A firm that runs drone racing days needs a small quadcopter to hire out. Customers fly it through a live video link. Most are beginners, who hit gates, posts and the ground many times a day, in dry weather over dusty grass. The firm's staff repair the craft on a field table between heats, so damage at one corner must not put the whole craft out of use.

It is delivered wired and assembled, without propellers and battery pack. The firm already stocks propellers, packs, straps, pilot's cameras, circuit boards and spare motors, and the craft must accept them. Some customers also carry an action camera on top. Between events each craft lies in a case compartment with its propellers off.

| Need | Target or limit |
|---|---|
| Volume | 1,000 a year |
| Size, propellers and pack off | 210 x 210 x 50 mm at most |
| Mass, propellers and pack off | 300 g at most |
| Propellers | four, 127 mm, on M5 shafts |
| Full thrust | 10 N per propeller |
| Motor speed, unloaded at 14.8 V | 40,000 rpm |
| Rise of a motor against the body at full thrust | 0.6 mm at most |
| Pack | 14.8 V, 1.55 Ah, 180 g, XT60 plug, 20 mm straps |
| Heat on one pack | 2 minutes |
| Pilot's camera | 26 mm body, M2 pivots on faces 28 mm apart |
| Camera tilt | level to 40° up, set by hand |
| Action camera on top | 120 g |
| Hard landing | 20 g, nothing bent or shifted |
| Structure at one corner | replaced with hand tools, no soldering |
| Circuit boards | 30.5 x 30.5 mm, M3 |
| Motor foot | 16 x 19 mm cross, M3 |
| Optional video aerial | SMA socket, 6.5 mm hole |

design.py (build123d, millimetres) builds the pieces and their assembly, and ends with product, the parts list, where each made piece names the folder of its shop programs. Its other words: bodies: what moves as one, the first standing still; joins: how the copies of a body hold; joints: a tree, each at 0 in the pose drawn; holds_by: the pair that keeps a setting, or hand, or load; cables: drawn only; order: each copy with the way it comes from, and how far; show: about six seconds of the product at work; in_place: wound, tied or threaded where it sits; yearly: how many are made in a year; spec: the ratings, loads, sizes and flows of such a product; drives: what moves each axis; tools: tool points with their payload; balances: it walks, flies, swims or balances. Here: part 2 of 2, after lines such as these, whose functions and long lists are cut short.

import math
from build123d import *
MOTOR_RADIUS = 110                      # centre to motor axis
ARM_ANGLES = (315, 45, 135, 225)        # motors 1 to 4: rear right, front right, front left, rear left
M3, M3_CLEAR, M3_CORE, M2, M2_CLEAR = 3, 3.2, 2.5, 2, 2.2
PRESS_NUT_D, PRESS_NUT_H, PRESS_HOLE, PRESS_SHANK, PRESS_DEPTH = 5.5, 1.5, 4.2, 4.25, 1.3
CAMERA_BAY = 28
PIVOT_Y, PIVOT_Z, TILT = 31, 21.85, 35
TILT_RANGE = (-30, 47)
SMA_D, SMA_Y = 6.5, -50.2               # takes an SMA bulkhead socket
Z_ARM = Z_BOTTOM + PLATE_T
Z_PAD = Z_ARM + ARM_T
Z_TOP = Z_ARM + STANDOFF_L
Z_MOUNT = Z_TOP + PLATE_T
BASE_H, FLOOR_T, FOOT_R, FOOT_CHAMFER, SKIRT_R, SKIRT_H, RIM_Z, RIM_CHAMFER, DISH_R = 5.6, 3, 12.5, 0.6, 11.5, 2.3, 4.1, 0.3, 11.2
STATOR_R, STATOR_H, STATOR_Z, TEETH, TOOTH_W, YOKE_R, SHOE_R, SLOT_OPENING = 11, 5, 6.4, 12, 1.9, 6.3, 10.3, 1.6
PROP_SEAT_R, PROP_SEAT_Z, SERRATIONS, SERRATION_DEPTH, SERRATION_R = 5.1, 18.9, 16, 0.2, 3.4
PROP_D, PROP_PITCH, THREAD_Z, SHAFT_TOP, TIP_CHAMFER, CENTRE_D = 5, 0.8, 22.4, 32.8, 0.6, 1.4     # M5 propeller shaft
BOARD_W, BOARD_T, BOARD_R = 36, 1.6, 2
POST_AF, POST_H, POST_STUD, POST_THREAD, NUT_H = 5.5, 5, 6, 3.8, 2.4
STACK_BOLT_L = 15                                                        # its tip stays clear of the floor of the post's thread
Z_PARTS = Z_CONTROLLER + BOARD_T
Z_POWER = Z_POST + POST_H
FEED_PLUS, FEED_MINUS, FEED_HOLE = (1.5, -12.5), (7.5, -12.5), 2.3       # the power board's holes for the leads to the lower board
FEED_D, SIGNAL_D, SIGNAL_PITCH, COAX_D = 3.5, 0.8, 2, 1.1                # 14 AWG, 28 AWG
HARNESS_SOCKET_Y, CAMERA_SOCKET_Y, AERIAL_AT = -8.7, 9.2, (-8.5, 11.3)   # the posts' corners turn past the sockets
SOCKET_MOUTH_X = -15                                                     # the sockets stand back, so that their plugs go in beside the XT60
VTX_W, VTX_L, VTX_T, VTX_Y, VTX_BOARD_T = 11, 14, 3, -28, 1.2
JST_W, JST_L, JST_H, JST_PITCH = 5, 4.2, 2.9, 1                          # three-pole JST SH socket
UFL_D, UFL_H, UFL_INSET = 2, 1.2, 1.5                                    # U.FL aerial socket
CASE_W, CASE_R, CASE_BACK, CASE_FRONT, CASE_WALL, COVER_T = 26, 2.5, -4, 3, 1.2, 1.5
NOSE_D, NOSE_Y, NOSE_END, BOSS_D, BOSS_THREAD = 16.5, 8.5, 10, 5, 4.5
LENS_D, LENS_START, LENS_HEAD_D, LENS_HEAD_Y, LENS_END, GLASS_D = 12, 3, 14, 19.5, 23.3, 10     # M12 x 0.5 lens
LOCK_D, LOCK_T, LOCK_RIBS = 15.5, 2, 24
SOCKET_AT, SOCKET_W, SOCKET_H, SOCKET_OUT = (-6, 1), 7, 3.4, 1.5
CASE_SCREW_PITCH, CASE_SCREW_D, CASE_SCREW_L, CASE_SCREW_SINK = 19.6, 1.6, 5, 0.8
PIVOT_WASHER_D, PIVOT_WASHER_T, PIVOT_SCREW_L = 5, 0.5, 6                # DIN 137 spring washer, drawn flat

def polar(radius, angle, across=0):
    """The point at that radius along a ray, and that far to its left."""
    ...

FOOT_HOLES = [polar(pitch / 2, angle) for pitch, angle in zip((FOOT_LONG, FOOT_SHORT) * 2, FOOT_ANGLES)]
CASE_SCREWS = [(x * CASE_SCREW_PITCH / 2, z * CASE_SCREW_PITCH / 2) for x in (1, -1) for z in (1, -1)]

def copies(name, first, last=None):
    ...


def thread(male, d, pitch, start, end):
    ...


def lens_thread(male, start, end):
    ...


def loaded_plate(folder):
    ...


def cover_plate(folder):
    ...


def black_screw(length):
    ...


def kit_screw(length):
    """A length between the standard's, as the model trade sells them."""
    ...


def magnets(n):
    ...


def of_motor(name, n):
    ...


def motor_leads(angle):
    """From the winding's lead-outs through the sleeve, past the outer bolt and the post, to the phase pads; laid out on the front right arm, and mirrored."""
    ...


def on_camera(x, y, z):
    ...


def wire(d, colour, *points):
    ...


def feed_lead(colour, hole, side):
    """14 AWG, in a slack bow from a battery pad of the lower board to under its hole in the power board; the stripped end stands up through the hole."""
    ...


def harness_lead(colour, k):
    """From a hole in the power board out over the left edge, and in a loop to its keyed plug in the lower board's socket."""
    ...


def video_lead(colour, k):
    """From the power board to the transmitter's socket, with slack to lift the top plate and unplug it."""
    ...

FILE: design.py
def camera_lead(colour, k):
    """From the camera's socket in a loop of slack round the front left post, to its keyed plug in the lower board's socket."""
    lane, edge = k * JST_PITCH, -BOARD_W / 2
    socket = on_camera(SOCKET_AT[0] + lane, CASE_BACK - COVER_T - SOCKET_OUT, SOCKET_AT[1])
    return {"d": SIGNAL_D, "finish": f"{colour} rubber", "through": [
        ["camera", socket, [0, *polar(-1, TILT)]],
        ["frame", [-10.5, 21.5 - lane, Z_POWER + 1], [-1, 0, 0.7]],
        ["frame", [edge - 1, 21.5 - lane, Z_POWER + 2], [-1, 0, -0.2]],
        ["frame", [edge - 6.5 + lane, 15.5, Z_POWER - 2.5], [0, -1, -0.5]],
        ["frame", [SOCKET_MOUTH_X, CAMERA_SOCKET_Y + lane, Z_PARTS + JST_H / 2], [1, 0, 0]]]}


def aerials():
    """The whips that come with the receiver and the transmitter, on their U.FL sockets."""
    x, y = AERIAL_AT
    z = Z_TOP - VTX_BOARD_T - UFL_H
    return [wire(COAX_D, "black", ((x, y, Z_PARTS + UFL_H), UP), ((x - 5, y - 0.8, Z_POWER - 1.3), (-1, 0, 0)), ((x - 16, y - 0.8, Z_POWER - 1.8), (-1, 0, -0.3)),
                 ((x - 23, y, Z_ARM), (-0.2, 0, -1))),
            wire(COAX_D, "black", ((0, VTX_Y + UFL_INSET - VTX_L / 2, z), (-0.3, -1, -0.2)), ((-8, SMA_Y + 1, z + 1), (-0.5, -1, 0.1)))]


MOTORS = list(zip((1, 2, 3, 4), ("rear right", "front right", "front left", "rear left"), ARM_ANGLES))
MOTOR = "brushless outrunner motor 2205, 2700 KV, 12 slots and 14 poles, 14.8 V 28 A, sensorless (back EMF), ball bearings, balanced, 16 x 19 foot, M5 shaft"
PLUG = "XT60 battery plug, male, 60 A (180 A burst), for a 14.8 V 1.55 Ah pack"
CAMERA = "FPV camera 26 mm, 600 TVL, M12 lens 2.8 mm, 5 V 70 mA"
CAMERA_PARTS = ["Camera case-1", "Camera cover-1", "Camera sensor board-1", "Lens barrel-1", "Lens glass-1", "Lens lock ring-1"]
UP, DOWN = [0, 0, 1], [0, 0, -1]


def rotor(n):
    return [f"Bell cap-{n}", f"Rotor flux ring-{n}", f"Motor shaft-{n}", f"Shim-{n}", f"Shaft clip-{n}", *of_motor("Bearing inner ring", n), *magnets(n)]


def stator(n):
    return [f"Motor base-{n}", f"Stator core-{n}", f"Stator winding-{n}", *of_motor("Bearing outer ring", n)]


product = {
    "name": "XBEE-X V2 FPV racing quadcopter frame with motors, boards and camera",
    "yearly": 1000,
    "pieces": {
        "Arm": loaded_plate("arm"),
        "Bottom plate": loaded_plate("bottom_plate"),
        "Clamp plate": loaded_plate("clamp_plate"),
        "Top plate": cover_plate("top_plate"),
        "Antenna mount": cover_plate("antenna_mount"),
        "Camera wall": loaded_plate("camera_wall"),
        "Standoff": {"folder": "standoff", "material": "aluminium 6061-T6", "finish": "black anodised"},
        "Power board": {"folder": "power_board", "material": "FR4", "finish": "black plastic"},
        "Battery pad": {"folder": "battery_pad", "material": "silicone", "finish": "black rubber"},
        # Each motor is one bought unit.
        "Motor base": {"bought": MOTOR, "material": "aluminium 6061-T6", "finish": "#d8322c anodised",
                       "threads": [thread(False, M3, 0.5, [x, y, 0], [x, y, FLOOR_T]) for x, y in FOOT_HOLES]},
        "Bell cap": {"bought": MOTOR, "material": "aluminium 7075-T6", "finish": "black anodised"},
        "Rotor flux ring": {"bought": MOTOR, "material": "mild steel S235", "finish": "blackened steel"},
        "Motor shaft": {"bought": MOTOR, "material": "alloy steel 42CrMo4", "finish": "blackened steel",
                        "threads": [thread(True, PROP_D, PROP_PITCH, [0, 0, SHAFT_TOP], [0, 0, THREAD_Z])]},
        "Stator core": {"bought": MOTOR, "material": "electrical steel M270-35A", "finish": "dark green paint", "grams": 5.6},
        "Stator winding": {"bought": MOTOR, "material": "copper", "finish": "copper", "grams": 4.4},
        "Rotor magnet": {"bought": MOTOR, "finish": "nickel", "grams": 0.28},
        "Bearing outer ring": {"bought": MOTOR, "material": "bearing steel 100Cr6", "finish": "steel", "grams": 0.6},
        "Bearing inner ring": {"bought": MOTOR, "material": "bearing steel 100Cr6", "finish": "steel", "grams": 0.2},
        "Shim": {"bought": MOTOR, "material": "brass C260", "finish": "brass"},
        "Shaft clip": {"bought": MOTOR, "material": "spring steel", "finish": "blackened steel"},
        "Lead sleeve": {"bought": "heat-shrink sleeve 6 mm, polyolefin", "material": "TPE", "finish": "black rubber", "grams": 0.35},
        "Flight controller": {"bought": "all-in-one flight controller board F4 with gyro, text overlay, 2.4 GHz receiver and 4 x 30 A speed controllers (ESC), 14.8 V, 30.5 mm holes",
                              "material": "FR4", "finish": "#1c1c1e plastic", "grams": 12},
        "Video transmitter": {"bought": "video transmitter 5.8 GHz 25 mW, 12 V 100 mA, U.FL socket, on foam tape", "material": "FR4", "finish": "dark grey plastic", "grams": 1.5},
        "Battery plug": {"bought": PLUG, "material": "PA6", "finish": "yellow plastic"},
        "Battery plug contact": {"bought": PLUG, "material": "brass C360", "finish": "brass"},
        "Camera case": {"bought": CAMERA, "material": "ABS", "finish": "black plastic", "grams": 3,
                        "threads": [thread(False, M2, 0.4, [side * CAMERA_BAY / 2, 0, 0], [side * (CAMERA_BAY / 2 - BOSS_THREAD), 0, 0]) for side in (1, -1)]
                        + [thread(False, CASE_SCREW_D, 0.35, [x, CASE_BACK + 1, z], [x, CASE_BACK + CASE_SCREW_L, z]) for x, z in CASE_SCREWS]
                        + [lens_thread(False, CASE_FRONT, NOSE_END)]},
        "Camera screw": {"bought": f"ISO7045 M{CASE_SCREW_D}x{CASE_SCREW_L}", "finish": "blackened steel"},
        "Camera cover": {"bought": CAMERA, "material": "ABS", "finish": "black plastic", "grams": 1},
        "Camera sensor board": {"bought": CAMERA, "material": "FR4", "finish": "green plastic", "grams": 3},
        "Lens barrel": {"bought": CAMERA, "material": "aluminium 6061-T6", "finish": "black plastic", "grams": 4, "threads": [lens_thread(True, LENS_START, LENS_HEAD_Y)]},
        "Lens glass": {"bought": CAMERA, "material": "glass", "finish": "clear", "grams": 0.5},
        "Lens lock ring": {"bought": CAMERA, "material": "ABS", "finish": "black plastic", "grams": 0.2, "threads": [lens_thread(False, NOSE_END, NOSE_END + LOCK_T)]},
        "Press nut": {"bought": "press nut M3 with knurled shank", "material": "steel C45", "finish": "blackened steel",
                      "threads": [thread(False, M3, 0.5, [0, 0, PRESS_NUT_H], [0, 0, -PRESS_DEPTH])]},
        "Stack bolt": kit_screw(STACK_BOLT_L),
        "Arm bolt": black_screw(10),
        "Mount screw": black_screw(8),
        "Motor screw": kit_screw(7),
        "Standoff screw": black_screw(5),
        "Pivot screw": {"bought": f"ISO7045 M2x{PIVOT_SCREW_L}", "finish": "blackened steel"},
        "Pivot washer": {"bought": "DIN137 M2", "finish": "blackened steel"},
        "Damping ring": {"bought": "silicone damping grommet M3, for a 4 mm hole in a 1.6 mm board", "material": "silicone", "finish": "black rubber"},
        "Nylon post": {"bought": "nylon hexagon post M3 x 5, male and female", "material": "PA6", "finish": "black plastic",
                       "threads": [thread(False, M3, 0.5, [0, 0, 0], [0, 0, POST_THREAD]), thread(True, M3, 0.5, [0, 0, POST_H], [0, 0, POST_H + POST_STUD])]},
        "Nylon nut": {"bought": "nylon hexagon nut M3", "material": "PA6", "finish": "black plastic", "threads": [thread(False, M3, 0.5, [0, 0, 0], [0, 0, NUT_H])]},
    },
    "bodies": {
        "frame": ["Bottom plate-1"],
        **{f"{place} rotor": rotor(n) for n, place, _ in MOTORS},
        "camera": [*CAMERA_PARTS, *copies("Camera screw", 1, 4), *copies("Pivot screw", 1, 2), *copies("Pivot washer", 1, 2)],
    },
    "joins": [
        *[[nut, "Clamp plate-1", "press"] for nut in copies("Press nut", 1, 8)],
        ["Video transmitter-1", "Top plate-1", "glue"],      # double-sided foam tape
        ["Battery pad-1", "Bottom plate-1", "glue"],      # silicone adhesive
        *[[contact, "Power board-1", "solder"] for contact in copies("Battery plug contact", 1, 2)],
    ],
    "joints": [
        *[{"name": f"{place} motor", "type": "hinge", "on": "frame", "moves": f"{place} rotor", "at": [*polar(MOTOR_RADIUS, angle), Z_PAD + STATOR_Z], "axis": UP}
          for _, place, angle in MOTORS],
        # A clamp: slacken both pivot screws, set the tilt, and tighten them to about 100 N.
        {"name": "camera tilt", "type": "hinge", "on": "frame", "moves": "camera", "at": [0, PIVOT_Y, PIVOT_Z], "axis": [1, 0, 0],
         "range": [angle - TILT for angle in TILT_RANGE], "holds_by": ["Camera wall-1", "Camera case-1"]},
    ],
    # 3.54 mN m/A: 0.05 N m at 14 A, 0.1 N m at 28 A; 2700 rpm/V x 14.8 V = 40,000 rpm
    "drives": [{"joint": f"{place} motor", "by": [f"Stator core-{n}", f"Rotor flux ring-{n}"], "rated": 0.05, "peak": 0.1, "speed": 240000, "brake": False}
               for n, place, _ in MOTORS],
    "tools": [{"on": "Top plate-1", "at": [0, 17, Z_MOUNT], "payload_kg": 0.12}],
    "balances": True,      # it flies once propellers and pack are fitted
    # Battery rail, 14.8 V, 39 A over a race and 112 A in bursts: pack, XT60, the power board's shunts, then one pair of 14 AWG leads to the flight controller's battery pads.
    # It has a 470 uF 35 V polymer capacitor of 12 milliohm and a 600 W clamp on the power board, whose side pads stay free for single speed controllers.
    # Motors 1 to 4: speed controllers 1 to 4 on the flight controller, three 20 AWG leads each. They sense the rotor by back EMF and brake it electrically.
    # 5 V rail, 0.5 A, from the power board's first converter: flight controller, gyro and receiver by the harness, and from there the camera by its own leads.
    # 12 V rail, 0.2 A, from the second converter: video transmitter. The harness also carries the current signal down and the video up.
    # Stop: the radio's arming switch or a lost signal cuts all four bridges; pulling the plug cuts everything.
    "cables": [
        *[lead for angle in ARM_ANGLES for lead in motor_leads(angle)],
        feed_lead("dark red", FEED_PLUS, -1),
        feed_lead("black", FEED_MINUS, 1),
        *[harness_lead(colour, k) for colour, k in (("yellow", -1.5), ("white", -0.5), ("black", 0.5), ("red", 1.5))],
        *[video_lead(colour, k) for colour, k in (("yellow", -1), ("black", 0), ("red", 1))],
        *[camera_lead(colour, k) for colour, k in (("red", -1), ("black", 0), ("yellow", 1))],
        *aerials(),
    ],
    "order": [
        {"group": "controller", "steps": [{"put": ["Flight controller-1"]}, {"put": copies("Damping ring", 1, 4), "from": UP, "travel": 5}]},
        # The plug, the harness and the transmitter's lead are soldered in on the bench.
        {"group": "power", "steps": [{"put": ["Power board-1"]}, {"put": ["Battery plug-1", *copies("Battery plug contact", 1, 2)], "from": DOWN, "travel": 10}]},
        {"group": "clamp", "steps": [{"put": ["Clamp plate-1"]}, {"put": copies("Press nut", 1, 8), "from": UP, "travel": 5}]},
        {"group": "camera", "steps": [
            {"put": CAMERA_PARTS},
            {"put": copies("Camera screw", 1, 4), "from": [0, *polar(-1, TILT)], "travel": 10},      # they come fitted in the bought camera
            *[{"put": [f"{name}-{n}"], "from": [side, 0, 0], "travel": 10} for name in ("Camera wall", "Pivot washer", "Pivot screw") for n, side in ((1, 1), (2, -1))]]},
        {"group": "roof", "steps": [{"put": ["Top plate-1"]}, {"put": ["Video transmitter-1"], "from": DOWN, "travel": 10}]},
        {"put": ["Bottom plate-1"]},
        {"put": ["Battery pad-1"], "from": DOWN, "travel": 10},
        *[{"put": [f"Arm-{n}"], "from": UP, "travel": 10} for n, _, _ in MOTORS],
        {"put": ["@clamp"], "from": UP, "travel": 10},
        {"put": [*copies("Stack bolt", 1, 4), *copies("Arm bolt", 1, 4)], "from": DOWN, "travel": 20},
        *[{"put": [*stator(n), *rotor(n)], "from": UP, "travel": 15} for n, _, _ in MOTORS],
        {"put": copies("Motor screw", 1, 16), "from": DOWN, "travel": 10},
        {"put": copies("Lead sleeve", 1, 4), "in_place": "threaded"},
        {"put": ["@controller"], "from": UP, "travel": 15},      # the twelve motor leads and the two 14 AWG leads are now soldered to its open top face
        {"put": copies("Nylon post", 1, 4), "from": UP, "travel": 10},      # each goes 0.8 of a turn past touching its grommet; its nut later locks it to the power board
        {"put": ["@power"], "from": UP, "travel": 20},      # the 14 AWG ends come up through their holes and are soldered from above; the harness is plugged in from the left
        {"put": copies("Nylon nut", 1, 4), "from": UP, "travel": 10},
        {"put": ["@camera"], "from": UP, "travel": 40},
        {"put": copies("Standoff", 1, 4), "from": UP, "travel": 35},
        {"put": copies("Standoff screw", 1, 4), "from": DOWN, "travel": 10},
        {"put": ["@roof"], "from": UP, "travel": 15},
        {"put": ["Antenna mount-1"], "from": UP, "travel": 10},
        {"put": [*copies("Standoff screw", 5, 6), *copies("Mount screw", 1, 2)], "from": UP, "travel": 12},
    ],
    "show": [
        {"move": {"camera tilt": -TILT}, "seconds": 0.8},
        {"move": {"camera tilt": 10}, "seconds": 0.8},
        {"move": {"rear right motor": -360, "front right motor": 360, "front left motor": -360, "rear left motor": 360}, "seconds": 1.2},
        {"move": {"rear right motor": -1800, "front right motor": 1800, "front left motor": -1800, "rear left motor": 1800}, "seconds": 2, "steady": True},
        {"move": {"rear right motor": -3240, "front right motor": 2520, "front left motor": -3240, "rear left motor": 2520}, "seconds": 1.4, "steady": True},
    ],
    # With propellers each motor pulls 10 N.
    "spec": {"grams": 291, "volts": 14.8, "rpm": 40000, "mates": [[shaft, "M5"] for shaft in copies("Motor shaft", 1, 4)],      # for the pilot's propellers and their nuts
             "loads": [{"on": f"Motor shaft-{n}", "newtons": 10, "way": UP, "at": [*polar(MOTOR_RADIUS, angle), Z_PAD + PROP_SEAT_Z]} for n, _, angle in MOTORS]},
}
